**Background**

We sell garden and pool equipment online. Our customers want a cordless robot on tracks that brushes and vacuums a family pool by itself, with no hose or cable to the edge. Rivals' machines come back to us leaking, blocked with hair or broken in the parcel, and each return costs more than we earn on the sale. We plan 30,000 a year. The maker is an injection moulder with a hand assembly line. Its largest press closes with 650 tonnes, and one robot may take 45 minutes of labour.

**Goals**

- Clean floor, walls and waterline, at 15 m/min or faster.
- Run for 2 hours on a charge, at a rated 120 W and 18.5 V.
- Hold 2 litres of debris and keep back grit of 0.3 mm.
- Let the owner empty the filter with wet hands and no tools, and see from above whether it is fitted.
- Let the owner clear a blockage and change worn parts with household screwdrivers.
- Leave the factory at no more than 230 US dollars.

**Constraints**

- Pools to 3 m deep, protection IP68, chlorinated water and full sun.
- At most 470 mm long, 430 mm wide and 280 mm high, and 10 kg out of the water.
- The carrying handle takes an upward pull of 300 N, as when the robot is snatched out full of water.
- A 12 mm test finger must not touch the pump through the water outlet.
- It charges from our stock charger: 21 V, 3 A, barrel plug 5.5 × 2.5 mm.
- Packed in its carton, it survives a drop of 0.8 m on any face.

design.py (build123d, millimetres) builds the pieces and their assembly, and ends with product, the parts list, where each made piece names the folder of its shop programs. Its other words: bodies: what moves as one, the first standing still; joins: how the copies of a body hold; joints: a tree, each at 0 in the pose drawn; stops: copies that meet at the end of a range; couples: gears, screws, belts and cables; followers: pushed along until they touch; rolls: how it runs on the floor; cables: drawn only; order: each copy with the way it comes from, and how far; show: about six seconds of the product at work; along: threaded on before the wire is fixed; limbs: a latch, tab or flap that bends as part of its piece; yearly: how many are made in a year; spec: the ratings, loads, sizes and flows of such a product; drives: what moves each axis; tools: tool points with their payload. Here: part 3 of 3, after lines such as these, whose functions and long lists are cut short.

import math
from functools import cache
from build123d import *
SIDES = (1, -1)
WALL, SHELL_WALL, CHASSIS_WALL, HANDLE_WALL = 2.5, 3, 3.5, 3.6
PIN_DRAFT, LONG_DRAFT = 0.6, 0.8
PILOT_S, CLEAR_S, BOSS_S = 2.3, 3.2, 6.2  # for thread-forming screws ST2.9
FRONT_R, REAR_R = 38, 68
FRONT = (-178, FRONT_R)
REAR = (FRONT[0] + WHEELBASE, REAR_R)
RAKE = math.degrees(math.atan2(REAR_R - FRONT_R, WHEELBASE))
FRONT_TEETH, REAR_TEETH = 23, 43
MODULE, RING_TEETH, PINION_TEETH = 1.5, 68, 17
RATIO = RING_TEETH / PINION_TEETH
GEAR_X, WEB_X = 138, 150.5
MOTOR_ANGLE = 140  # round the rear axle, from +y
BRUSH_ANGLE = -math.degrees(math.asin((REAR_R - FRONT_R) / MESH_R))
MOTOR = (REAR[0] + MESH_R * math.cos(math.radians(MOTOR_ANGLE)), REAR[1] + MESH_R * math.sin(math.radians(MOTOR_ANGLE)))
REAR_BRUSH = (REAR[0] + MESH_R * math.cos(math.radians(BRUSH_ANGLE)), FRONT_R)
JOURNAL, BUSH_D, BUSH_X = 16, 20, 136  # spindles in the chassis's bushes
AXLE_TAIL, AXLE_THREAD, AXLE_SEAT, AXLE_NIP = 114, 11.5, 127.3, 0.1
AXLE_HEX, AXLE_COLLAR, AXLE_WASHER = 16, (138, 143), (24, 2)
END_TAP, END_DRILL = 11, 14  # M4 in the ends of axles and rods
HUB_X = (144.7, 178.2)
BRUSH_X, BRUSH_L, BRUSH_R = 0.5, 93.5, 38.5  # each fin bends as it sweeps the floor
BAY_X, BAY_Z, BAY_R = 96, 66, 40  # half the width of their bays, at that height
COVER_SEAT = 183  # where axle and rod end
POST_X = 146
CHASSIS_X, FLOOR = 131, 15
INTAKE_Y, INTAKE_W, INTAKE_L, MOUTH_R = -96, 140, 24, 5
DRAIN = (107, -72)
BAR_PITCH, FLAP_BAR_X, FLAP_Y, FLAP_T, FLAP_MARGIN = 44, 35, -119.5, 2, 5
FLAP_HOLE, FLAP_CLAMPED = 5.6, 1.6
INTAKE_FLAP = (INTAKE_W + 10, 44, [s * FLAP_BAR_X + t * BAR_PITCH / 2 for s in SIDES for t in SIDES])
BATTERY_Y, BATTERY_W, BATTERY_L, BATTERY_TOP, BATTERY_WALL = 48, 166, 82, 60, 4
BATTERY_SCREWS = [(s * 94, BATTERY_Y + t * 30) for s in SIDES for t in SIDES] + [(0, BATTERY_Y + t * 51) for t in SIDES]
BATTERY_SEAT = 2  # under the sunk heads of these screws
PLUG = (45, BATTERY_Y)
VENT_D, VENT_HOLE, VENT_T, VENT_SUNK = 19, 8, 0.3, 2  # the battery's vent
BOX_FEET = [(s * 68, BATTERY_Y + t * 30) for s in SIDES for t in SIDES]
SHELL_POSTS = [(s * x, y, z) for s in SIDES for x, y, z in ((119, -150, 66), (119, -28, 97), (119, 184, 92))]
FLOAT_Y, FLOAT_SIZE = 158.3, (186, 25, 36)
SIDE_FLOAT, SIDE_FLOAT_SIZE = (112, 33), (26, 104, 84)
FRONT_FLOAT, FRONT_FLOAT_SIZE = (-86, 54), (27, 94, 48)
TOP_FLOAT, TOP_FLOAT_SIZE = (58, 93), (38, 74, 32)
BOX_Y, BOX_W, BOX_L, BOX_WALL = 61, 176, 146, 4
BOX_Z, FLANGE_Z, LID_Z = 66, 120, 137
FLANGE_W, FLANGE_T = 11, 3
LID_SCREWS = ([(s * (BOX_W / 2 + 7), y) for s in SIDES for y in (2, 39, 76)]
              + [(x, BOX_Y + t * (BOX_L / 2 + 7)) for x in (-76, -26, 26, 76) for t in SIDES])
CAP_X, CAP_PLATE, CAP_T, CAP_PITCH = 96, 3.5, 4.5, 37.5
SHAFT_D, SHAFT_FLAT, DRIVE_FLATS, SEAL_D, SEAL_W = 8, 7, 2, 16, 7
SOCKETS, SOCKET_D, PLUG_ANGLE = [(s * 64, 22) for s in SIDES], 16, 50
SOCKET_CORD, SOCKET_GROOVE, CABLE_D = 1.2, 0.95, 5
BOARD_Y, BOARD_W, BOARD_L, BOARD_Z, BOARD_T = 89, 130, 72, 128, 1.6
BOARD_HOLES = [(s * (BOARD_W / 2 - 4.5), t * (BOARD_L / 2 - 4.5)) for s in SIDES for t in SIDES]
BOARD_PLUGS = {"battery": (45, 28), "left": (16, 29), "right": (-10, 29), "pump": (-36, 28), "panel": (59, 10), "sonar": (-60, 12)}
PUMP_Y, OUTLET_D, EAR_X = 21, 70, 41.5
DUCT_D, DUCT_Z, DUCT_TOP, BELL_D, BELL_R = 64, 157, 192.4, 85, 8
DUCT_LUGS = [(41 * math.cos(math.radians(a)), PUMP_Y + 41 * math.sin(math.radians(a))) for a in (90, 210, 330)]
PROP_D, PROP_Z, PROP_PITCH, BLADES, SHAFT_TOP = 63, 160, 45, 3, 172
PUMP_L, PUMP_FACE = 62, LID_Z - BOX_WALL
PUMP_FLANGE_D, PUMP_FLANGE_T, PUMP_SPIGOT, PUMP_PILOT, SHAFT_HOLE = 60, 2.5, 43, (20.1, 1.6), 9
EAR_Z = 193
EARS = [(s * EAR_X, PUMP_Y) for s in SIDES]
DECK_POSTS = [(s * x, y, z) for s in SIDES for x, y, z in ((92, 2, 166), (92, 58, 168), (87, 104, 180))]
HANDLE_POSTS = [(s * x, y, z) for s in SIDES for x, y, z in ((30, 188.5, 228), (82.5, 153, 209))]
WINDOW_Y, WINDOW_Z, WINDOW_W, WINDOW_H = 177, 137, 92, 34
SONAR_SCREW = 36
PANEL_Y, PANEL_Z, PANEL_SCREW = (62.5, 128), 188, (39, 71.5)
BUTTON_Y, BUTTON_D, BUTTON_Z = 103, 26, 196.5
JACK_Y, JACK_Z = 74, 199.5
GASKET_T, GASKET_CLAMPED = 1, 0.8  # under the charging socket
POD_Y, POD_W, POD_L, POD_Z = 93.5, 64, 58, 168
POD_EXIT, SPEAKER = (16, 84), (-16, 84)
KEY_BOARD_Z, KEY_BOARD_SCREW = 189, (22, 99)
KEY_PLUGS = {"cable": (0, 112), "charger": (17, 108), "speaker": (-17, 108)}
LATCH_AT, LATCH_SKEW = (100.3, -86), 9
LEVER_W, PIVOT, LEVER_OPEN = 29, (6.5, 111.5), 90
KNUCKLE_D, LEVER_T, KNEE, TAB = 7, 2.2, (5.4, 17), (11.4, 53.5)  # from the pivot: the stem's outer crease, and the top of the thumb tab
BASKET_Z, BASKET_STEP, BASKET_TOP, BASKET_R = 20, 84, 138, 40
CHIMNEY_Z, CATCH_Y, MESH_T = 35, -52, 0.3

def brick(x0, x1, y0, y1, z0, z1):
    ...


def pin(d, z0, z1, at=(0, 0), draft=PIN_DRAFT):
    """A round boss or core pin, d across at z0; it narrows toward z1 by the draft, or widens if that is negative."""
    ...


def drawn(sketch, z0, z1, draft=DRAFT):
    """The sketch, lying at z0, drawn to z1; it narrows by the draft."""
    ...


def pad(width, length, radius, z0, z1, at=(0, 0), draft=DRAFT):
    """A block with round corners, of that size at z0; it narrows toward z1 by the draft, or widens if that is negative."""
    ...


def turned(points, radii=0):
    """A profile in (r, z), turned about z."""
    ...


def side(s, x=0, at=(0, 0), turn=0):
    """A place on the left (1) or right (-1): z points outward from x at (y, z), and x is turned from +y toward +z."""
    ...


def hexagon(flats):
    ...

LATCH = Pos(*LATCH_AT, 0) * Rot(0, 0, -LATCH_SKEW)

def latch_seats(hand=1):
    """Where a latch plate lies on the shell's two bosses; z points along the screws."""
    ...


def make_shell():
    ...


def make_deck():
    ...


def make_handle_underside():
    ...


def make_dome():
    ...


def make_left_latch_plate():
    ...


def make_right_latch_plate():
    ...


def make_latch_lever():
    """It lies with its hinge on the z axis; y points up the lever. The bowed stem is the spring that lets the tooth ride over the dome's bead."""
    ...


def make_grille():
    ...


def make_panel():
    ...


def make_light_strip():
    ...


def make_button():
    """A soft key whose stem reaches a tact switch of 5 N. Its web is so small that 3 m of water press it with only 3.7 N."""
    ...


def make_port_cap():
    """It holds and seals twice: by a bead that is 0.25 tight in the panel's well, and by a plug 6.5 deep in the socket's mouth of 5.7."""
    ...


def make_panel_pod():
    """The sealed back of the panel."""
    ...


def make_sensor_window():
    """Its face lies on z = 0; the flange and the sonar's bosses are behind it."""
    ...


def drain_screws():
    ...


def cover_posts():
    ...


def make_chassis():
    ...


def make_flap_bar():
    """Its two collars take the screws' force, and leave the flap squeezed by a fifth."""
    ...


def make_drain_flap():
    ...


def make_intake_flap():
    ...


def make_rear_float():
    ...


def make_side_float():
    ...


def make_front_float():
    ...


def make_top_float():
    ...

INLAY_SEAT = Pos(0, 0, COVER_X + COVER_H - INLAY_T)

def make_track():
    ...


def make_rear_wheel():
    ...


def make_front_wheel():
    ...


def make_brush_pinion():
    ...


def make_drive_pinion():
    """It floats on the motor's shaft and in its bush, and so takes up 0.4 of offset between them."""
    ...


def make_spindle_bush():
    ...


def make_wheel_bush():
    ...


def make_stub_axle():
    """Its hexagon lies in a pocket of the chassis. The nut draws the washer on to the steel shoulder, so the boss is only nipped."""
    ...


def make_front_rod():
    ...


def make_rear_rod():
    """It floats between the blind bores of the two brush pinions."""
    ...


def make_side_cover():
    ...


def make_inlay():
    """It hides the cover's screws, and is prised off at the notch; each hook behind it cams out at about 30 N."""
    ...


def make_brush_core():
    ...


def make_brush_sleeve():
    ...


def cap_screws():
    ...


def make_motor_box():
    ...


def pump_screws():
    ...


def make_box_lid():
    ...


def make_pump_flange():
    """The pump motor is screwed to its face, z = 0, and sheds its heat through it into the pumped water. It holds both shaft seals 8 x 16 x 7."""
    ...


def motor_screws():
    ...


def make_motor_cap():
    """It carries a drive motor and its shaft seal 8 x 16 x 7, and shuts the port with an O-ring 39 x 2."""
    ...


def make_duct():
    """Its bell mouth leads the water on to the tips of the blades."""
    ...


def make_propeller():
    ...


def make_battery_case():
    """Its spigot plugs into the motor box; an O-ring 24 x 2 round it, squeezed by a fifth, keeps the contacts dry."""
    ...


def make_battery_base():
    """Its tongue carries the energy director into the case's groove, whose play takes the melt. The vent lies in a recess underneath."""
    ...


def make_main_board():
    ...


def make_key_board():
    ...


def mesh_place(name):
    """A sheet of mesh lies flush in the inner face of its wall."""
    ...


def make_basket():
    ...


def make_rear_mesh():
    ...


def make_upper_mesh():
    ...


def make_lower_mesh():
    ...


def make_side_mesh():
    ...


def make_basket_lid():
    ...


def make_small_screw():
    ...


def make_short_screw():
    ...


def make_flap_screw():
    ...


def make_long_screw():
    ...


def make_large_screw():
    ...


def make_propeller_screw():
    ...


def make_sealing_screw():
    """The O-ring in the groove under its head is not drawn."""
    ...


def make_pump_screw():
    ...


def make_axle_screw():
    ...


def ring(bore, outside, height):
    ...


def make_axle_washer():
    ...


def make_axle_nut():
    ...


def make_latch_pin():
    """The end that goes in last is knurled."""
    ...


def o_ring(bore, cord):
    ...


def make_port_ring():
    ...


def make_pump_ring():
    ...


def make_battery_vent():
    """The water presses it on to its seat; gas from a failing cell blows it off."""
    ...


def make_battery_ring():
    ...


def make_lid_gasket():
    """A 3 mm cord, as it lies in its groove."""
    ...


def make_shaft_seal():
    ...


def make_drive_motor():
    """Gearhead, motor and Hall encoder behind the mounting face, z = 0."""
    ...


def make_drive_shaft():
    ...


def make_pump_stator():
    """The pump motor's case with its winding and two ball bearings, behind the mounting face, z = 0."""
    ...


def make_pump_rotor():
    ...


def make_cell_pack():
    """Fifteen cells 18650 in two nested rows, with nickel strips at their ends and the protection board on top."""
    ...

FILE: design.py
def make_battery_socket():
    """The female half of a two-pole plug XT60, mouth at z = 0."""
    with BuildPart() as socket:
        add([brick(-8, 8, -4.25, 4.25, -15, -7), brick(-6.9, 6.9, -3.1, 3.1, -7, 0)])
        add([pin(3.5, 0, -7, (s * 3.6, 0), 0) for s in SIDES], mode=Mode.SUBTRACT)
    return socket.part


def make_battery_plug():
    with BuildPart() as plug:
        add(brick(-8, 8, -4.25, 4.25, -6.8, 6))
        add(brick(-7, 7, -3.2, 3.2, -7, 0.2), mode=Mode.SUBTRACT)
        add([pin(3.5, -6.5, 10, (s * 3.6, 0), 0) for s in SIDES])
    return plug.part


def make_cable_socket():
    """A socket M12 to IEC 61076-2-101 for a hole of 16.2; its flange lies on z = 0."""
    with BuildPart() as socket:
        add([pin(20, 0, 4, draft=0), pin(SOCKET_D, -15, 0, draft=0), pin(7, -19, -15, draft=0)])
        add(pin(12, -5, 4, draft=0).cut(pin(8.4, -5, 3.5, draft=0)), mode=Mode.SUBTRACT)
    return socket.part


def make_cable_socket_nut():
    with BuildPart() as nut:
        add(drawn(hexagon(19), 0, 3, 0).cut(pin(SOCKET_D, 0, 3, draft=0)))
    return nut.part


def make_cable_socket_ring():
    return o_ring(SOCKET_D, SOCKET_CORD)


def make_cable_plug():
    """An angled plug M12, as it sits in its socket; the cable leaves along x."""
    with BuildPart() as plug:
        add([pin(12, -4, 4.5, draft=0), pin(14.6, 4.5, 13, draft=0), pin(11, 13, 26, draft=0)])
        add(pin(10, 0, 26, (0, 20), 3).moved(Plane.YZ.location))
        add(pin(8.5, -4, 4, draft=0), mode=Mode.SUBTRACT)
    return plug.part


def make_charge_socket():
    """For a barrel plug 5.5 x 2.5; its flange lies on z = 0."""
    with BuildPart() as socket:
        add([pin(14, 0, 1.5, draft=0), pin(12, -9, 0, draft=0), pin(9, -15, -9, draft=0), *(brick(s * 2.5, s * 3, -1.2, 1.2, -19, -15) for s in SIDES)])
        add(pin(5.7, 1.5, -10, draft=0).cut(pin(2.5, -1, -10, draft=0)), mode=Mode.SUBTRACT)
    return socket.part


def make_socket_gasket():
    return ring(12, 14, GASKET_T)


def make_socket_nut():
    with BuildPart() as nut:
        add(drawn(hexagon(14), 0, 2, 0).cut(pin(12, 0, 2, draft=0)))
    return nut.part


def make_cable_bush():
    """It is moulded on the panel's cable."""
    with BuildPart() as bush:
        add(turned([(CABLE_D / 2, -2), (6, -2), (6, 0), (3.95, 0), (3.95, 4), (CABLE_D / 2, 4)]))
    return bush.part


def make_speaker():
    """Its cone faces +z; the water presses the back of its rim, z = 0, on to the pod."""
    with BuildPart() as speaker:
        add(turned([(0, 0.8), (8, 1.4), (8, 2), (10, 2), (10, 0), (6, 0), (6, -2), (0, -2)]))
    return speaker.part


def make_sonar():
    """Two potted transducers that face -z, on a case with two ears."""
    with BuildPart() as sonar:
        add([pad(2 * SONAR_SCREW + 9, 10, 4, 0, 2, draft=0), pad(58, 26, 5, 0, 14, draft=0), *(pin(22, -8.6, 0, (s * 15, 0), 0) for s in SIDES)])
        add([pin(CLEAR_S, 0, 2, (s * SONAR_SCREW, 0), 0) for s in SIDES], mode=Mode.SUBTRACT)
    return sonar.part


# Places

UPWARD = Rot(180, 0, 0)

WINDOW = Plane((0, WINDOW_Y + 0.2, WINDOW_Z), x_dir=(1, 0, 0), z_dir=(0, -1, 0)).location
LATCHES = [LATCH, Pos(-LATCH_AT[0], LATCH_AT[1], 0) * Rot(0, 0, 180 + LATCH_SKEW)]
HINGE = Pos(PIVOT[0], 0, PIVOT[1]) * Rot(90, 0, 0)
DRAINS = [Pos(s * (DRAIN[0] + 16), DRAIN[1], FLOOR) * Rot(0, 0, 90 * s) for s in SIDES]
CABLE_PLUGS = [Pos(*at, LID_Z) * Rot(0, 0, 90 + s * PLUG_ANGLE) for s, at in zip(SIDES, SOCKETS)]


def meshing(angle):
    """How a pinion is turned that stands at that angle in the ring gear."""
    return angle + (RAKE - angle) * RATIO


FRONT_TURN, REAR_TURN = RAKE + 15 * 360 / FRONT_TEETH, meshing(BRUSH_ANGLE) + 3 * 360 / PINION_TEETH
BRUSHES = [side(s, BRUSH_X, at, turn) for at, turn in ((FRONT, FRONT_TURN), (REAR_BRUSH, REAR_TURN)) for s in SIDES]

if __name__ == "__main__":
    small_screw, short_screw, flap_screw, large_screw, axle_screw = make_small_screw(), make_short_screw(), make_flap_screw(), make_large_screw(), make_axle_screw()
    sealing_screw, shaft_seal, flap_bar, side_mesh = make_sealing_screw(), make_shaft_seal(), make_flap_bar(), make_side_mesh()
    spindle_bush, wheel_bush, brush_core, latch_lever = make_spindle_bush(), make_wheel_bush(), make_brush_core(), make_latch_lever()
    assembly = Compound(children=[
        Location() * make_chassis(),  # Chassis-1
        Location() * make_shell(),  # Shell-1
        *[Pos(x, y, z - WALL) * UPWARD * large_screw for x, y, z in SHELL_POSTS],  # Shell screw
        Location() * make_deck(),  # Deck-1
        *[Pos(x, y, z - WALL) * UPWARD * large_screw for x, y, z in DECK_POSTS],  # Deck screw
        Location() * make_handle_underside(),  # Handle underside-1
        *[Pos(x, y, z - 2) * UPWARD * small_screw for x, y, z in HANDLE_POSTS],  # Handle screw
        Location() * make_dome(),  # Dome-1
        LATCHES[0] * make_left_latch_plate(),  # Left latch plate-1
        LATCHES[1] * make_right_latch_plate(),  # Right latch plate-1
        *[place * HINGE * latch_lever for place in LATCHES],  # Latch lever
        *[place * HINGE * turn * Pos(0, 0, -18) * make_latch_pin() for place, turn in zip(LATCHES, (Location(), UPWARD))],  # Latch pin
        *[seat * Pos(0, 0, WALL) * small_screw for s in SIDES for seat in latch_seats(s)],  # Latch screw
        Location() * make_grille(),  # Grille-1
        *[Pos(*at, EAR_Z + 2) * small_screw for at in EARS],  # Grille screw
        Location() * make_panel(),  # Panel-1
        Location() * make_light_strip(),  # Light strip-1
        Pos(0, BUTTON_Y, BUTTON_Z) * make_button(),  # Button-1
        Location() * make_port_cap(),  # Port cap-1
        Pos(0, JACK_Y, JACK_Z + (GASKET_CLAMPED - GASKET_T) / 2) * make_socket_gasket(),  # Socket gasket-1
        Pos(0, JACK_Y, JACK_Z + GASKET_CLAMPED) * make_charge_socket(),  # Charge socket-1
        Pos(0, JACK_Y, JACK_Z - 4) * make_socket_nut(),  # Socket nut-1
        Location() * make_panel_pod(),  # Panel pod-1
        Pos(0, 0, KEY_BOARD_Z) * make_key_board(),  # Key board-1
        *[Pos(s * KEY_BOARD_SCREW[0], KEY_BOARD_SCREW[1], KEY_BOARD_Z) * UPWARD * short_screw for s in SIDES],  # Key board screw
        Pos(*SPEAKER, POD_Z) * UPWARD * make_speaker(),  # Speaker-1
        Pos(*POD_EXIT, POD_Z) * make_cable_bush(),  # Cable bush-1
        *[Pos(s * PANEL_SCREW[0], PANEL_SCREW[1], 195) * make_long_screw() for s in SIDES],  # Panel screw
        WINDOW * make_sensor_window(),  # Sensor window-1
        WINDOW * Pos(0, 0, 11) * make_sonar(),  # Sonar-1
        *[WINDOW * Pos(s * SONAR_SCREW, 0, 13) * small_screw for s in SIDES],  # Sonar screw
        *[side(s, 0, FRONT, RAKE) * make_track() for s in SIDES],  # Track
        *[side(s, 0, REAR, RAKE) * make_rear_wheel() for s in SIDES],  # Rear wheel
        *[side(s, x, REAR) * turn * wheel_bush for s in SIDES for x, turn in zip(HUB_X, (UPWARD, Location()))],  # Wheel bush
        *[side(s, 0, REAR) * make_stub_axle() for s in SIDES],  # Stub axle
        *[side(s, AXLE_SEAT, REAR) * UPWARD * make_axle_washer() for s in SIDES],  # Axle washer
        *[side(s, AXLE_SEAT - AXLE_WASHER[1], REAR) * UPWARD * make_axle_nut() for s in SIDES],  # Axle nut
        *[side(s, 0, FRONT, FRONT_TURN) * make_front_wheel() for s in SIDES],  # Front wheel
        *[side(s, BUSH_X, at) * spindle_bush for s in SIDES for at in (FRONT, REAR_BRUSH, MOTOR)],  # Spindle bush
        *[side(s, 0, MOTOR, meshing(MOTOR_ANGLE)) * make_drive_pinion() for s in SIDES],  # Drive pinion
        *[side(s, 0, REAR_BRUSH, REAR_TURN) * make_brush_pinion() for s in SIDES],  # Brush pinion
        *[place * brush_core for place in BRUSHES],  # Brush core
        *[place * make_brush_sleeve() for place in BRUSHES],  # Brush sleeve
        side(1, 0, FRONT) * make_front_rod(),  # Front rod-1
        side(1, 0, REAR_BRUSH) * make_rear_rod(),  # Rear rod-1
        *[side(s, 0, FRONT, RAKE) * make_side_cover() for s in SIDES],  # Side cover
        *[side(s, COVER_SEAT + WALL, at) * axle_screw for s in SIDES for at in (FRONT, REAR)],  # Axle screw
        *[side(s, POST_X + WALL, at) * large_screw for s in SIDES for at in cover_posts()],  # Cover screw
        *[side(s, 0, FRONT, RAKE) * INLAY_SEAT * make_inlay() for s in SIDES],  # Inlay
        *[place * Pos(0, 0, -FLAP_T) * make_drain_flap() for place in DRAINS],  # Drain flap
        *[place * Pos(0, 0, -FLAP_CLAMPED) * UPWARD * flap_bar for place in DRAINS],  # Flap bar
        *[Pos(*at, FLOOR - FLAP_CLAMPED - WALL) * UPWARD * flap_screw for at in drain_screws()],  # Drain screw
        Pos(0, FLOAT_Y, FRONT_R + BAY_R + CHASSIS_WALL + FLOAT_SIZE[2] / 2) * make_rear_float(),  # Rear float-1
        *[Pos(s * SIDE_FLOAT[0], SIDE_FLOAT[1], FLOOR + CHASSIS_WALL + SIDE_FLOAT_SIZE[2] / 2) * make_side_float() for s in SIDES],  # Side float
        *[Pos(s * (CHASSIS_X - 4), FRONT_FLOAT[0], FLOOR) * Rot(0, s * PIN_DRAFT, 0) * Pos(-s * FRONT_FLOAT_SIZE[0] / 2, 0, FRONT_FLOAT[1] - FLOOR) * make_front_float() for s in SIDES],  # Front float
        *[Pos(s * TOP_FLOAT[0], TOP_FLOAT[1], LID_Z + TOP_FLOAT_SIZE[2] / 2) * make_top_float() for s in SIDES],  # Top float
        Location() * make_motor_box(),  # Motor box-1
        *[Pos(*at, BOX_Z - WALL) * UPWARD * large_screw for at in BOX_FEET],  # Box screw
        Pos(0, BOX_Y, FLANGE_Z - 0.8) * make_lid_gasket(),  # Lid gasket-1
        Location() * make_box_lid(),  # Box lid-1
        *[Pos(*at, FLANGE_Z + FLANGE_T) * small_screw for at in LID_SCREWS],  # Lid screw
        *[side(s, CAP_X, MOTOR) * make_motor_cap() for s in SIDES],  # Motor cap
        *[side(s, CAP_X + 0.75, MOTOR) * make_port_ring() for s in SIDES],  # Port ring
        *[side(s, CAP_X + CAP_PLATE, MOTOR) * Pos(*at) * small_screw for s in SIDES for at in cap_screws()],  # Cap screw
        *[side(s, CAP_X, MOTOR) * make_drive_motor() for s in SIDES],  # Drive motor
        *[side(s, CAP_X, MOTOR, meshing(MOTOR_ANGLE)) * make_drive_shaft() for s in SIDES],  # Drive shaft
        *[side(s, CAP_X + CAP_T, MOTOR) * shaft_seal for s in SIDES],  # Shaft seal
        *[side(s, CAP_X + CAP_PLATE, MOTOR) * Pos(*at) * sealing_screw for s in SIDES for at in motor_screws()],  # Motor screw
        Pos(0, PUMP_Y, PUMP_FACE) * make_pump_stator(),  # Pump stator-1
        Pos(0, PUMP_Y, PUMP_FACE) * make_pump_rotor(),  # Pump rotor-1
        Pos(0, PUMP_Y, PUMP_FACE) * make_pump_flange(),  # Pump flange-1
        Pos(0, PUMP_Y, LID_Z - 0.75) * make_pump_ring(),  # Pump ring-1
        *[Pos(0, PUMP_Y, LID_Z + k * SEAL_W) * shaft_seal for k in (0, 1)],  # Shaft seal
        *[Pos(*at, LID_Z + PUMP_FLANGE_T) * make_pump_screw() for at in pump_screws()],  # Pump screw
        Pos(0, PUMP_Y, 0) * make_propeller(),  # Propeller-1
        Pos(0, PUMP_Y, SHAFT_TOP + 3) * make_propeller_screw(),  # Propeller screw-1
        Pos(0, PUMP_Y, 0) * make_duct(),  # Duct-1
        *[Pos(*at, DUCT_Z + WALL) * small_screw for at in DUCT_LUGS],  # Duct screw
        *[Pos(*at, LID_Z - SOCKET_GROOVE / 2) * make_cable_socket_ring() for at in SOCKETS],  # Box ring
        *[Pos(*at, PUMP_FACE) * UPWARD * make_cable_socket_nut() for at in SOCKETS],  # Box nut
        CABLE_PLUGS[0] * make_cable_socket(),  # Panel socket-1
        CABLE_PLUGS[1] * make_cable_socket(),  # Sonar socket-1
        CABLE_PLUGS[0] * make_cable_plug(),  # Panel plug-1
        CABLE_PLUGS[1] * make_cable_plug(),  # Sonar plug-1
        Pos(0, BOARD_Y, BOARD_Z) * UPWARD * make_main_board(),  # Main board-1
        *[Pos(x, BOARD_Y + y, BOARD_Z - BOARD_T) * UPWARD * short_screw for x, y in BOARD_HOLES],  # Board screw
        Pos(*PLUG, BOX_Z + 11) * make_battery_plug(),  # Battery plug-1
        Location() * make_battery_case(),  # Battery case-1
        Location() * make_battery_base(),  # Battery base-1
        Pos(0, BATTERY_Y, FLOOR - BATTERY_WALL + VENT_SUNK - VENT_T) * make_battery_vent(),  # Battery vent-1
        Pos(0, BATTERY_Y, FLOOR) * make_cell_pack(),  # Cell pack-1
        Pos(*PLUG, BOX_Z + 11) * make_battery_socket(),  # Battery socket-1
        Pos(*PLUG, BOX_Z + 3.4) * make_battery_ring(),  # Battery ring-1
        *[Pos(*at, FLOOR - BATTERY_SEAT) * UPWARD * large_screw for at in BATTERY_SCREWS],  # Battery screw
        Location() * make_basket(),  # Basket-1
        mesh_place("rear") * make_rear_mesh(),  # Rear mesh-1
        mesh_place("upper") * make_upper_mesh(),  # Upper mesh-1
        mesh_place("lower") * make_lower_mesh(),  # Lower mesh-1
        *[mesh_place(name) * side_mesh for name in ("left", "right")],  # Side mesh
        Pos(0, FLAP_Y, CHIMNEY_Z) * make_intake_flap(),  # Intake flap-1
        *[Pos(s * FLAP_BAR_X, FLAP_Y, CHIMNEY_Z + FLAP_CLAMPED) * flap_bar for s in SIDES],  # Flap bar
        *[Pos(x, FLAP_Y, CHIMNEY_Z + FLAP_CLAMPED + WALL) * flap_screw for x in INTAKE_FLAP[2]],  # Flap screw
        Location() * make_basket_lid(),  # Basket lid-1
    ])


# The product

GREY, BLACK = "#a9abb2 plastic", "#1c1c1e plastic"
UP, DOWN = [0, 0, 1], [0, 0, -1]


def made(name, material, finish, **more):
    return {name: {"folder": name.lower().replace(" ", "_"), "material": material, "finish": finish, **more}}


def bought(name, what, material, finish, grams, **more):
    return {name: {"bought": what, "material": material, "finish": finish, "grams": grams, **more}}


def screws(what, *names):
    return {name: {"bought": what, "material": "stainless steel 316", "finish": "stainless steel"} for name in names}


def thread(male, d, pitch, start, end):
    return {"male": male, "d": d, "pitch": pitch, "from": list(start), "to": list(end)}


def copies(name, *numbers):
    return [f"{name}-{n}" for n in numbers]


def first(name, count, start=1):
    return copies(name, *range(start, start + count))


def put(names, way=None, travel=30, **more):
    return {"put": names if isinstance(names, list) else [names], **({"from": list(way), "travel": travel} if way else {}), **more}


def axle(name, moves, s, x, at):
    return {"name": name, "type": "hinge", "on": "frame", "moves": moves, "at": [s * x, *at], "axis": [1, 0, 0]}


def spot(place, x=0, y=0, z=0):
    return [round(v, 3) for v in (place * Pos(x, y, z)).position]


def heading(place, x, y, z):
    return [round(a - b, 4) for a, b in zip(spot(place, x, y, z), spot(place))]


DRIVE_MOTOR = "planetary gear motor 36 mm, 12 V, 200 rpm, 0.9 N m, 2 A, 27:1, Hall encoder, stainless shaft 8 x 30, 6 over two flats"
PUMP_MOTOR = "brushless motor 52 mm, 18 V, 60 W, 2900 rpm, 0.17 N m, 3.6 A, two ball bearings, stainless shaft 8"
SEALING_SCREW = "sealing screw M3 x {}, pan head with a captive O-ring, stainless, with a locking patch"
LINKS = (("Panel", 8), ("Sonar", 4))
HANDS = ((1, "left", 1), (2, "right", -1))

pieces = {
    **made("Chassis", "ASA", GREY), **made("Shell", "ASA", GREY), **made("Deck", "ASA", GREY), **made("Handle underside", "ASA", GREY),
    **made("Dome", "PC", "clear"), **made("Left latch plate", "ASA", GREY), **made("Right latch plate", "ASA", GREY), **made("Latch lever", "ASA", GREY),
    **made("Grille", "ASA", BLACK), **made("Panel", "PC", "#2b2b2d plastic"), **made("Light strip", "PC", "#2a9fe0 plastic"), **made("Panel pod", "PC", BLACK),
    **made("Button", "TPU", "black rubber"), **made("Port cap", "silicone", "black rubber"), **made("Sensor window", "PC", BLACK),
    **made("Key board", "FR4", "green"), **made("Main board", "FR4", "green"),
    **made("Track", "TPU", "black rubber"), **made("Rear wheel", "acetal (POM)", BLACK), **made("Front wheel", "acetal (POM)", BLACK),
    **made("Wheel bush", "HDPE", "white plastic"), **made("Spindle bush", "HDPE", "white plastic"),
    **made("Drive pinion", "acetal (POM)", "white plastic"), **made("Brush pinion", "acetal (POM)", "white plastic"),
    **made("Stub axle", "stainless steel 316", "stainless steel", threads=[thread(True, 8, 1.25, (0, 0, AXLE_TAIL), (0, 0, AXLE_TAIL + AXLE_THREAD)),
                                                                           thread(False, 4, 0.7, (0, 0, COVER_SEAT), (0, 0, COVER_SEAT - END_TAP))]),
    **made("Front rod", "stainless steel 316", "stainless steel",
           threads=[thread(False, 4, 0.7, (0, 0, s * COVER_SEAT), (0, 0, s * (COVER_SEAT - END_TAP))) for s in SIDES]),
    **made("Rear rod", "stainless steel 316", "stainless steel"), **made("Brush core", "ABS", "#3a3a3c plastic"),
    **made("Brush sleeve", "TPE", "black rubber"),
    **made("Side cover", "ASA", GREY), **made("Inlay", "ASA", "#262628 plastic"),
    **made("Drain flap", "silicone", "black rubber"), **made("Intake flap", "silicone", "black rubber"), **made("Flap bar", "ABS", BLACK),
    **made("Rear float", "foam", "white foam"), **made("Side float", "foam", "white foam"),  # rigid and closed-cell; they leave about 5 N of weight in water
    **made("Front float", "foam", "white foam"), **made("Top float", "foam", "white foam"),
    **made("Motor box", "PC-ABS", BLACK), **made("Box lid", "PC-ABS", BLACK), **made("Motor cap", "PC-ABS", BLACK),
    **made("Pump flange", "aluminium 6061-T6", "dark grey anodised aluminium"), **made("Propeller", "PP-GF30", BLACK), **made("Duct", "ABS", BLACK),
    **made("Battery case", "PC-ABS V0", BLACK), **made("Battery base", "PC-ABS V0", BLACK),
    **made("Basket", "PP", BLACK), **made("Basket lid", "PC", "#303034 plastic"),
    **made("Rear mesh", "fabric", "#77797c fabric"), **made("Upper mesh", "fabric", "#77797c fabric"),  # woven polyester mesh, 250 micron
    **made("Lower mesh", "fabric", "#77797c fabric"), **made("Side mesh", "fabric", "#77797c fabric"),
    **screws("TAPPING 3.5x13", "Shell screw", "Deck screw", "Cover screw", "Box screw", "Battery screw"),
    **screws("TAPPING 2.9x9.5", "Handle screw", "Latch screw", "Grille screw", "Sonar screw", "Lid screw", "Cap screw", "Duct screw"),
    **screws("TAPPING 2.9x8", "Key board screw", "Board screw"), **screws("TAPPING 2.9x13", "Drain screw", "Flap screw"), **screws("TAPPING 2.9x16", "Panel screw"),
    **screws("ISO7045 M3x8", "Propeller screw"), **screws("ISO7045 M4x10", "Axle screw"),  # both with a nylon locking patch
    **screws("large washer ISO7093 M8, 24 x 2", "Axle washer"), **screws("ISO7040 M8", "Axle nut"),
    **bought("Motor screw", SEALING_SCREW.format(8), "stainless steel 316", "stainless steel", 0.9, threads=[thread(True, 3, 0.5, (0, 0, 0), (0, 0, -8))]),
    **bought("Pump screw", SEALING_SCREW.format(12), "stainless steel 316", "stainless steel", 1.1, threads=[thread(True, 3, 0.5, (0, 0, 0), (0, 0, -12))]),
    **bought("Latch pin", "hinge pin 3 x 36, stainless, knurled to 3.2 at one end", "stainless steel 316", "stainless steel", 2),
    "Port ring": {"bought": "ORING 39x2"}, "Battery ring": {"bought": "ORING 24x2"}, "Box ring": {"bought": "ORING 16x1.2"}, "Pump ring": {"bought": "ORING 43x2"},
    **bought("Battery vent", "self-adhesive battery vent 19, ePTFE membrane on a polyester carrier, IP68 to 1 bar, opens outward at 0.5 bar", "PET", "white plastic", 0.1),
    **bought("Lid gasket", "O-ring 198 x 3, silicone", "silicone", "red rubber", 5),
    **bought("Shaft seal", "rotary shaft seal 8 x 16 x 7, double lip, FKM, stainless spring", "rubber FKM", "black rubber", 2.5),
    **bought("Drive motor", DRIVE_MOTOR, "steel", "steel", 385, threads=[thread(False, 3, 0.5, (*at, 0), (*at, -7)) for at in motor_screws()]),
    **bought("Drive shaft", DRIVE_MOTOR, "stainless steel 316", "stainless steel", 15),
    **bought("Pump stator", PUMP_MOTOR, "steel", "blackened steel", 520,
             threads=[thread(False, 3, 0.5, (x, y - PUMP_Y, 0), (x, y - PUMP_Y, -8)) for x, y in pump_screws()]),
    **bought("Pump rotor", PUMP_MOTOR, "stainless steel 316", "stainless steel", 185,
             threads=[thread(False, 3, 0.5, (0, 0, SHAFT_TOP - PUMP_FACE), (0, 0, SHAFT_TOP - PUMP_FACE - 9))]),
    **bought("Cell pack", "lithium-ion battery pack 5S3P of 15 cells 18650, 18.5 V 7.8 Ah, with protection board and thermistor", "steel", "blue plastic", 760),
    **bought("Battery socket", "connector XT60, female, 30 A", "PA6", "yellow plastic", 4),
    **bought("Battery plug", "connector XT60, male, 30 A", "PA6", "yellow plastic", 4),
    **bought("Box nut", "panel nut M16 x 1.5", "brass", "nickel", 2.8, threads=[thread(False, SOCKET_D, 1.5, (0, 0, 0), (0, 0, 3))]),
    **bought("Socket gasket", "flat rubber gasket 12 x 14 x 1", "rubber EPDM", "black rubber", 0.1),
    **bought("Charge socket", "DC barrel socket, panel 5.5 x 2.5, M12, 24 V 5 A, sealed", "brass", "nickel", 6, threads=[thread(True, 12, 1, (0, 0, 0), (0, 0, -9))]),
    **bought("Socket nut", "panel nut M12 x 1", "brass", "nickel", 1, threads=[thread(False, 12, 1, (0, 0, 0), (0, 0, 2))]),
    **bought("Cable bush", "bush for a hole of 8, moulded on a cable of 5", "TPU", "black rubber", 0.5),
    **bought("Speaker", "underwater loudspeaker 20 x 4, 32 ohm, 0.5 W, IP68", "steel", "black plastic", 3),
    **bought("Sonar", "potted underwater ultrasonic distance sensor, 5 V 15 mA, serial output, IP68", "ABS", "black plastic", 45),
}
for name, poles in LINKS:
    pieces |= bought(f"{name} socket", f"underwater panel socket M12, {poles} poles, 30 V 2 A, keyed, IP68", "stainless steel 316", "stainless steel", 21,
                     threads=[thread(True, SOCKET_D, 1.5, (0, 0, 0), (0, 0, -15)), thread(False, 12, 1, (0, 0, 4), (0, 0, -5))])
    pieces |= bought(f"{name} plug", f"underwater angled cable plug M12, {poles} poles, 30 V 2 A, keyed, IP68", "TPU", "black plastic", 14,
                     threads=[thread(True, 12, 1, (0, 0, 4), (0, 0, -4))])  # only its screw ring turns

MESHES = ["Rear mesh-1", "Upper mesh-1", "Lower mesh-1", *first("Side mesh", 2)]
bodies = {"frame": ["Chassis-1"], "propeller": ["Pump rotor-1", "Propeller-1", "Propeller screw-1"], "dome": ["Dome-1"], "port cap": ["Port cap-1"],
          "basket": ["Basket-1", *MESHES, "Intake flap-1", *first("Flap bar", 2, 3), *first("Flap screw", 4), "Basket lid-1"]}
joints = [{"name": "pump", "type": "hinge", "on": "frame", "moves": "propeller", "at": [0, PUMP_Y, PUMP_FACE], "axis": UP}]
drives = [{"joint": "pump", "by": ["Pump stator-1", "Pump rotor-1"], "rated": 0.17, "peak": 0.35, "speed": 2900 * 6, "brake": False}]
couples, stops, followers = [], [], []
LOW_FLOATS = ["Rear float-1", *first("Side float", 2), *first("Front float", 2)]
limbs = [{"name": "intake", "of": "Intake flap-1", "box": [[-80, 5, -1], [80, 45, 3]], "at": [0, FLAP_Y + 5, CHIMNEY_Z + FLAP_T], "axis": [1, 0, 0], "range": [0, 60]}]
joins = [["Light strip-1", "Panel-1", "glue"], ["Button-1", "Panel-1", "glue"], ["Speaker-1", "Panel pod-1", "glue"], ["Cable bush-1", "Panel pod-1", "glue"],
         ["Panel pod-1", "Panel-1", "weld"], ["Battery base-1", "Battery case-1", "weld"],  # ultrasonic; the horn bears on pod and base, right behind the seams
         ["Sensor window-1", "Shell-1", "glue"], ["Cell pack-1", "Battery base-1", "glue"], ["Battery vent-1", "Battery base-1", "glue"],
         ["Battery socket-1", "Battery case-1", "glue"], ["Battery plug-1", "Motor box-1", "glue"],  # potted, so that no water passes them
         ["Basket lid-1", "Basket-1", "snap"],
         ["Latch pin-1", "Left latch plate-1", "press"], ["Latch pin-2", "Right latch plate-1", "press"],
         *[["Basket-1", name, "overmould"] for name in MESHES],
         *[[name, "Pump flange-1", "press"] for name in first("Shaft seal", 2, 3)],
         *[[name, "Chassis-1", "press"] for name in first("Spindle bush", 6)],
         *[[name, "Chassis-1", "glue"] for name in LOW_FLOATS], *[[name, "Box lid-1", "glue"] for name in first("Top float", 2)],
         *[[f"Brush sleeve-{n}", f"Brush core-{n}", "press"] for n in (1, 2, 3, 4)]]  # stretched on, and turned by six keys
drive_units, running_gear, latches, latches_open = [], [], [], {}

for (n, hand, s), place in zip(HANDS, LATCHES):
    out, inward = [s, 0, 0], [-s, 0, 0]
    bodies |= {f"{hand} rear wheel": [f"Rear wheel-{n}", *first("Wheel bush", 2, 2 * n - 1)],
               f"{hand} front wheel": [f"Front wheel-{n}", f"Brush core-{n}", f"Brush sleeve-{n}"],
               f"{hand} rear brush": [f"Brush pinion-{n}", f"Brush core-{n + 2}", f"Brush sleeve-{n + 2}"],
               f"{hand} pinion": [f"Drive pinion-{n}", f"Drive shaft-{n}"], f"{hand} lever": [f"Latch lever-{n}"]}
    joints += [axle(f"{hand} track", f"{hand} rear wheel", s, WEB_X, REAR), axle(f"{hand} front brush", f"{hand} front wheel", s, BUSH_X, FRONT),
               axle(f"{hand} rear brush", f"{hand} rear brush", s, BUSH_X, REAR_BRUSH), axle(f"{hand} motor", f"{hand} pinion", s, BUSH_X, MOTOR),
               {"name": f"{hand} latch", "type": "hinge", "on": "frame", "moves": f"{hand} lever", "at": spot(place * HINGE), "axis": heading(place, 0, 1, 0),
                "range": [0, LEVER_OPEN], "holds_by": [f"{hand} hook", "Dome-1"]}]
    stops += [{"joint": f"{hand} latch", "at": LEVER_OPEN, "between": [f"Latch lever-{n}", f"{hand.title()} latch plate-1"]}]
    limbs += [{"name": f"{hand} drain", "of": f"Drain flap-{n}", "box": [[-40, 5, -1], [40, 40, 3]],
               "at": spot(DRAINS[n - 1], 0, 5, -FLAP_T), "axis": [0, -s, 0], "range": [0, 25]},
              {"name": f"{hand} hook", "of": f"Latch lever-{n}", "box": [[-8, KNEE[1], -LEVER_W], [TAB[0] + 1, TAB[1] + 1, LEVER_W]],
               "at": spot(place * HINGE, *KNEE), "axis": heading(place, 0, 1, 0), "range": [0, 6]}]  # the whole stem bends
    followers += [{"joint": f"{hand} hook", "between": [f"{hand} hook", "Dome-1"], "toward": -1}]
    # 0.9 N m through 4:1, less a tenth, give 3.2 N m at the wheel, and 4.7 at the current limit; the controller holds 45 rpm, which is 18 m/min
    drives += [{"joint": f"{hand} track", "by": [f"Drive motor-{n}", f"Drive shaft-{n}"], "rated": 3.2, "peak": 4.7, "speed": 45 * 6, "brake": False}]
    couples += [{"follows": f"{hand} motor", "drive": f"{hand} track", "ratio": RATIO, "between": [f"Drive pinion-{n}", f"Rear wheel-{n}"]},
                {"follows": f"{hand} rear brush", "drive": f"{hand} track", "ratio": RATIO, "between": [f"Brush pinion-{n}", f"Rear wheel-{n}"]},
                {"follows": f"{hand} front brush", "drive": f"{hand} track", "between": [f"Front wheel-{n}", f"Rear wheel-{n}"], "belt": f"Track-{n}"}]
    joins += [[f"Shaft seal-{n}", f"Motor cap-{n}", "press"], [f"Inlay-{n}", f"Side cover-{n}", "snap"],
              *[[name, f"Rear wheel-{n}", "press"] for name in first("Wheel bush", 2, 2 * n - 1)]]
    drive_units += [{"group": f"{hand} drive", "steps": [
        put(f"Motor cap-{n}"), put(f"Shaft seal-{n}", out), put([f"Drive motor-{n}", f"Drive shaft-{n}"], inward, 40),
        put(first("Motor screw", 4, 4 * n - 3), out), put(f"Port ring-{n}", inward, 110)]},
        put(f"@{hand} drive", out, 110), put(first("Cap screw", 4, 4 * n - 3), out)]
    running_gear += [
        put(f"Front wheel-{n}", out, 120), put(f"Brush pinion-{n}", out, 80), put(f"Drive pinion-{n}", out, 50),
        {"group": f"{hand} wheel", "steps": [put(f"Rear wheel-{n}"), put(f"Wheel bush-{2 * n - 1}", inward), put(f"Wheel bush-{2 * n}", out)]},
        put(f"@{hand} wheel", out, 60), put(f"Track-{n}", out, 60), put(f"Side cover-{n}", out, 50),
        put(first("Axle screw", 2, 2 * n - 1) + first("Cover screw", 2, 2 * n - 1), out, 60), put(f"Inlay-{n}", out)]
    latches += [{"group": f"{hand} latch", "steps": [put(f"{hand.title()} latch plate-1"), put(f"Latch lever-{n}", heading(place, 1, 0, 0)),
                                                     put(f"Latch pin-{n}", heading(place, 0, -s, 0), 60)]},
                put(f"@{hand} latch", out, 40), put(first("Latch screw", 2, 2 * n - 1), out)]
    latches_open[f"{hand} hook"] = heading(place, 9, 0, 0)

bodies["left rear brush"] += ["Rear rod-1"]  # it turns with whichever brush drags it
OPEN = {"left latch": LEVER_OPEN, "right latch": LEVER_OPEN}
DOME_WAY = [0, -0.7071, 0.7071]
joints += [{"name": "dome", "type": "slide", "on": "frame", "moves": "dome", "at": [0, -90, 150], "axis": DOME_WAY, "range": [0, 220], "after": OPEN, "loose": True},  # a hand tilts it off its tongues
           {"name": "basket", "type": "slide", "on": "frame", "moves": "basket", "at": [0, INTAKE_Y, BASKET_Z], "axis": UP, "range": [0, 190],
            "after": {**OPEN, "dome": 220}, "comes_out": True, "holds_by": "hand"},
           {"name": "port cap", "type": "slide", "on": "frame", "moves": "port cap", "at": [0, JACK_Y, JACK_Z], "axis": UP, "range": [0, 20], "loose": True}]

order = [
    put("Chassis-1"),
    *[step for n, _, s in HANDS for step in (put(first("Spindle bush", 3, 3 * n - 2), [s, 0, 0]), put(f"Stub axle-{n}", [s, 0, 0], 40),
                                             put(f"Axle washer-{n}", [-s, 0, 0], 16), put(f"Axle nut-{n}", [-s, 0, 0], 16))],
    put(first("Drain flap", 2), DOWN), put(first("Flap bar", 2), DOWN), put(first("Drain screw", 4), DOWN),
    {"group": "motor box", "steps": [
        put("Motor box-1"), put("Battery plug-1", UP, 60), *drive_units, put("Lid gasket-1", UP),
        {"group": "lid", "steps": [
            put("Box lid-1"), put("Pump ring-1", UP),
            {"group": "pump flange", "steps": [put("Pump flange-1"), put("Shaft seal-3", UP), put("Shaft seal-4", UP)]}, put("@pump flange", UP),
            put(["Pump stator-1", "Pump rotor-1"], DOWN, 60), put(first("Pump screw", 4), UP),
            put(first("Box ring", 2), UP), put([f"{name} socket-1" for name, _ in LINKS], UP), put(first("Box nut", 2), DOWN),
            put("Main board-1", DOWN), put(first("Board screw", 4), DOWN),
            put("Propeller-1", UP), put("Propeller screw-1", UP), put("Duct-1", UP, 40), put(first("Duct screw", 3), UP, 45)]},
        # the lid stands on its back edge while the leads of battery and drive motors are plugged in; their slack then lies in the box
        put("@lid", UP, 70), put(first("Lid screw", 14), UP, 60)]},
    put("@motor box", UP, 90), put(first("Box screw", 4), DOWN, 70), put(LOW_FLOATS, UP, 130), put(first("Top float", 2), UP),
    {"group": "top", "steps": [
        put("Shell-1"),
        {"group": "sensor", "steps": [put("Sensor window-1"), put("Sonar-1", [0, -1, 0]), put(first("Sonar screw", 2), [0, -1, 0])]},
        put("@sensor", path=[[0, -60, 0], [0, 0, -130]]),
        {"group": "deck", "steps": [put("Deck-1"), put("Handle underside-1", [0, 0.5, -0.87], 60), put(first("Handle screw", 4), DOWN, 50)]},
        put("@deck", UP, 50), put(first("Deck screw", 6), DOWN, 60),
        {"group": "panel", "steps": [
            put("Panel-1"), put("Light strip-1", UP), put("Button-1", UP), put("Socket gasket-1", UP), put("Charge socket-1", UP), put("Socket nut-1", DOWN),
            put("Key board-1", DOWN), put(first("Key board screw", 2), DOWN),  # its three sockets now lie open, and take their leads before the pod shuts them in
            {"group": "pod", "steps": [put("Panel pod-1"), put("Cable bush-1", DOWN), put("Speaker-1", DOWN)]},
            put("@pod", DOWN), put("Port cap-1", UP)]},
        put("@panel", UP, 45), put(first("Panel screw", 2), UP)]},
    # the finished top lies beside the chassis, on the slack of its two cables, while their plugs are screwed tight on the open box
    put([f"{name} plug-1" for name, _ in LINKS], UP),
    put("@top", UP, 180), put(first("Shell screw", 6), DOWN, 140), put("Grille-1", UP), put(first("Grille screw", 2), UP),
    *[step for n in (1, 2, 3, 4) for step in (
        {"group": f"brush {n}", "steps": [put(f"Brush core-{n}"), put(f"Brush sleeve-{n}", [(-1) ** n, 0, 0], 100)]}, put(f"@brush {n}", DOWN, 80))],
    put("Front rod-1", [1, 0, 0], 340), put("Rear rod-1", [1, 0, 0], 290), *running_gear,
    {"group": "battery", "steps": [
        put("Battery case-1"), put("Battery socket-1", UP),
        {"group": "cells", "steps": [put("Battery base-1"), put("Cell pack-1", UP)]}, put("@cells", DOWN, 50),
        put("Battery vent-1", DOWN), put("Battery ring-1", UP)]},
    put("@battery", DOWN, 80), put(first("Battery screw", 6), DOWN),
    {"group": "basket", "steps": [
        put(MESHES), put("Basket-1", DOWN, 125),  # the meshes lie in the mould, and the melt runs round them
        put("Intake flap-1", UP, 125), put(first("Flap bar", 2, 3), UP, 125), put(first("Flap screw", 4), UP, 130), put("Basket lid-1", UP, 45)]},
    *latches, put("@basket", UP, 200),
    put("Dome-1", DOME_WAY, 120, aside=latches_open),  # the whole levers are folded out for it
]


def cable(d, finish, *points):
    return {"d": d, "finish": finish, "through": [["frame", list(at), list(way)] for at, way in points]}


def board_plug(name, dx=0):
    """Where a lead enters its plug under the main board."""
    x, y = BOARD_PLUGS[name]
    return (x + dx, BOARD_Y - y, BOARD_Z - BOARD_T - 7), UP


def key_plug(name, dx=0):
    x, y = KEY_PLUGS[name]
    return (x + dx, y, KEY_BOARD_Z - 5), UP


def under_socket(s):
    return (*SOCKETS[s < 0], LID_Z - 17), UP


def from_plug(s, level, rise, count):
    """Out of a plug on the box's lid, on between the duct and a float, and round laps of slack behind the fence, which start at that level."""
    place, r, x, y0, y1 = CABLE_PLUGS[s < 0], 16, 19.5, 98, 126
    lap = [(x + r, y0, 0, 1), (x + r, y1, 0, 1), (x, y1 + r, -1, 0), (x - r, y1, 0, -1), (x - r, y0, 0, -1), (x, y0 - r, 1, 0)]
    laps = [((s * u, v, level + rise * k), (s * du, dv, rise / 26)) for k, (u, v, du, dv) in enumerate((lap * 3)[:count])]
    return [(spot(place, 25, 0, 20), heading(place, 1, 0, 0)), ((s * 31, 64, (LID_Z + 20 + level) / 2), (0, 1, (level - LID_Z - 20) / 40)), *laps]

def battery_lead(s):
    """From the battery's plug round the front corner of the box to the main board."""
    turns = [((45, 38, 96), (0, -1, 0)), ((45, 18, 96), (0, -1, 0)), ((60, 3, 96), (1, 0, 0)), ((75, 18, 96), (0, 1, 0)), ((75, 70, 96), (0, 1, 0)),
             ((60, 85, 96), (-1, 0, 0)), ((45, 73, 97), (0, -1, 0.2))]
    return [((PLUG[0] + 3.6 * s, PLUG[1], BOX_Z + 20), UP), *(((x + 3.6 * s, y, z + 1.4 * s), way) for (x, y, z), way in turns), board_plug("battery", 2.5 * s)]


def motor_lead(hand, s):
    """From a drive motor outward, well above the floor of the box, and back to the main board."""
    end = board_plug(hand)
    turns = [((20, 82, 88), (1, 0, -0.2)), ((64, 82, 85), (1, 0, 0)), ((75, 71, 85), (0, -1, 0)), ((64, 60, 85), (-1, 0, 0)), ((34, 60, 87), (-1, 0, 0.2))]
    return [((s * (CAP_X - 88.5), MOTOR[0] - 16, MOTOR[1]), (0, -1, 0)), *(((s * x, y, z), (s * u, v, w)) for (x, y, z), (u, v, w) in turns), end]


POLES = ((1, "red rubber"), (-1, "black rubber"))

# Rails:
#   18.5 V (21 V full): cell pack with its protection board, plug XT60, two leads of 1.5 mm2, plug XT30, fuse 15 A on the main board.
#     It carries 3.4 A at work (pump 2.3, tracks 1, boards 0.1), so the 7.1 Ah that are used last 2.1 hours; 6.5 A is the rated input, 11.2 A the peak
#   motor rail, 18.5 V: through the stop switch, a transistor of 50 A, to all five bridges
#   5 V, 1 A: step-down converter on the main board, for the key board and the sonar. The button, or over 7 V from the charger, wakes it; the controller holds it on
#   3.3 V, 0.3 A: one regulator on each board, for the controllers, the gyroscope and the encoders
#   charging, 21 V 3 A: socket, key board, four cores of the panel's cable, fuse and diode on the main board; a resistor drains the diode's leakage
# Loads:
#   drive motors, 12 V by pulse width, 0.8 A at work, 2 A rated, limited to 2.9 A: one H bridge each; a six-core lead carries the motor and its Hall encoder
#   pump, 2.3 A at work (2500 rpm, 250 l/min), 3.5 A at full speed (2900 rpm, 290 l/min, for 1.5 hours), 3.6 A rated:
#     three half bridges, commutated by back voltage; a three-core lead. Its low current in air stops the robot out of water
#   sonar: serial input, by a four-core cable and the right socket on the box's lid
#   button, light strip, loudspeaker and radio: key board, by an eight-core cable and the left socket; the button has a core of its own
# Stop: any press of the button, in water or out of it, clears a flip-flop and so opens the stop switch, without the controller.
#   The motor rail stays dead until the controller sets the flip-flop for a new start. A long press, or its watchdog, lets the 5 V drop. There are no brakes
# Heat: the pump's 9 W (15 rated) leave by its wetted flange; the other 7 W (16 rated) warm the air in the box by 8 K (17). The gyroscope's thermometer cuts back at 60 C
cables = [
    *[cable(2.4, finish, ((19, BATTERY_Y + 5 * s, FLOOR + 36.4), (1, 0, 0)), ((PLUG[0] + 3.6 * s, PLUG[1], BOX_Z - 3.5), UP)) for s, finish in POLES],
    *[cable(2.4, finish, *battery_lead(s)) for s, finish in POLES],
    *[cable(3.5, "grey rubber", *motor_lead(hand, s)) for _, hand, s in HANDS],
    cable(4, "black rubber", ((-25, PUMP_Y + 5, 92), (-1, 0.2, 0)), ((-40, 45, 97), (0, 1, 0.4)), board_plug("pump")),
    *[cable(4, "grey rubber", (board_plug(name.lower())[0], DOWN), under_socket(s)) for (name, _), s in zip(LINKS, SIDES)],
    cable(CABLE_D, "black rubber", *from_plug(1, 140, 1.2, 10), ((10, 102, 151.5), (0.35, -1, 0)), ((*POD_EXIT, POD_Z - 1), UP), ((*POD_EXIT, POD_Z + 4), UP)),
    cable(CABLE_D, "black rubber", *from_plug(-1, 160, -1.4, 14), ((-25, WINDOW_Y - 24.5, WINDOW_Z + 3), (0.3, 1, 0))),
    # in the pod: the cable's cores, side by side, and the leads of charger and loudspeaker
    cable(1.4, "grey rubber", ((*POD_EXIT, POD_Z + 4), UP), ((21, 86, 177), (1, 0.7, 0)), ((27, 100, 174), (0, 1, -0.1)), ((16, 115, 172), (-1, 0, 0)),
          ((5, 103, 172), (0, -1, 0)), ((-1, 94, 172), (-1, 0, 0)), ((-7, 101, 173), (0.2, 1, 0.1)), key_plug("cable")),
    *[cable(1.5, finish, ((2.75 * s, JACK_Y, JACK_Z - 17.7), DOWN), ((4 + 2.5 * s, 82, 176), (0.3, 1, 0)), ((13 + 1.5 * s, 99, 176.5), (0.4, 1, 0)),
            key_plug("charger", 1.25 * s)) for s, finish in POLES],
    *[cable(1, finish, ((SPEAKER[0] + s, SPEAKER[1], POD_Z + 2), UP), ((-14 + s, 78, 175 + s), (0.3, -1, 0)), ((-20, 71, 175 + s), (-1, 0, 0)),
            ((-26 + s, 80, 175 + s), (0, 1, 0)), ((-24 + s, 100, 175 + s), (0.3, 1, 0)), key_plug("speaker", s)) for s, finish in POLES],
]

product = {
    "name": "Cordless tracked pool cleaning robot",
    "yearly": 30000,
    "pieces": pieces,
    "bodies": bodies,
    "joins": joins,
    "joints": joints,
    "stops": stops,
    "limbs": limbs,
    "followers": followers,
    "couples": couples,
    "drives": drives,
    "rolls": {"along": [0, -1, 0], "wheels": [["left track", "Rear wheel-1"], ["right track", "Rear wheel-2"]]},
    "tools": [{"on": "Basket-1", "at": [0, INTAKE_Y, BASKET_STEP], "payload_kg": 2.5}],
    "cables": cables,
    "order": order,
    "show": [{"move": {"roll": 600, "pump": 5400, "intake": 50}, "seconds": 3, "steady": True}, {"move": {"intake": 0}, "seconds": 0.4},
             {"move": OPEN, "seconds": 0.8}, {"move": {"dome": 220}, "seconds": 0.8}, {"move": {"basket": 150}, "seconds": 0.8}],
    "spec": {"size": [384, 425, 250], "grams": 8700, "volts": 18.5, "watts": 120, "ip": 68, "run_hours": 2,
             "loads": [{"on": "Deck-1", "newtons": 300, "way": UP, "at": [0, 189, 240]}]},
}
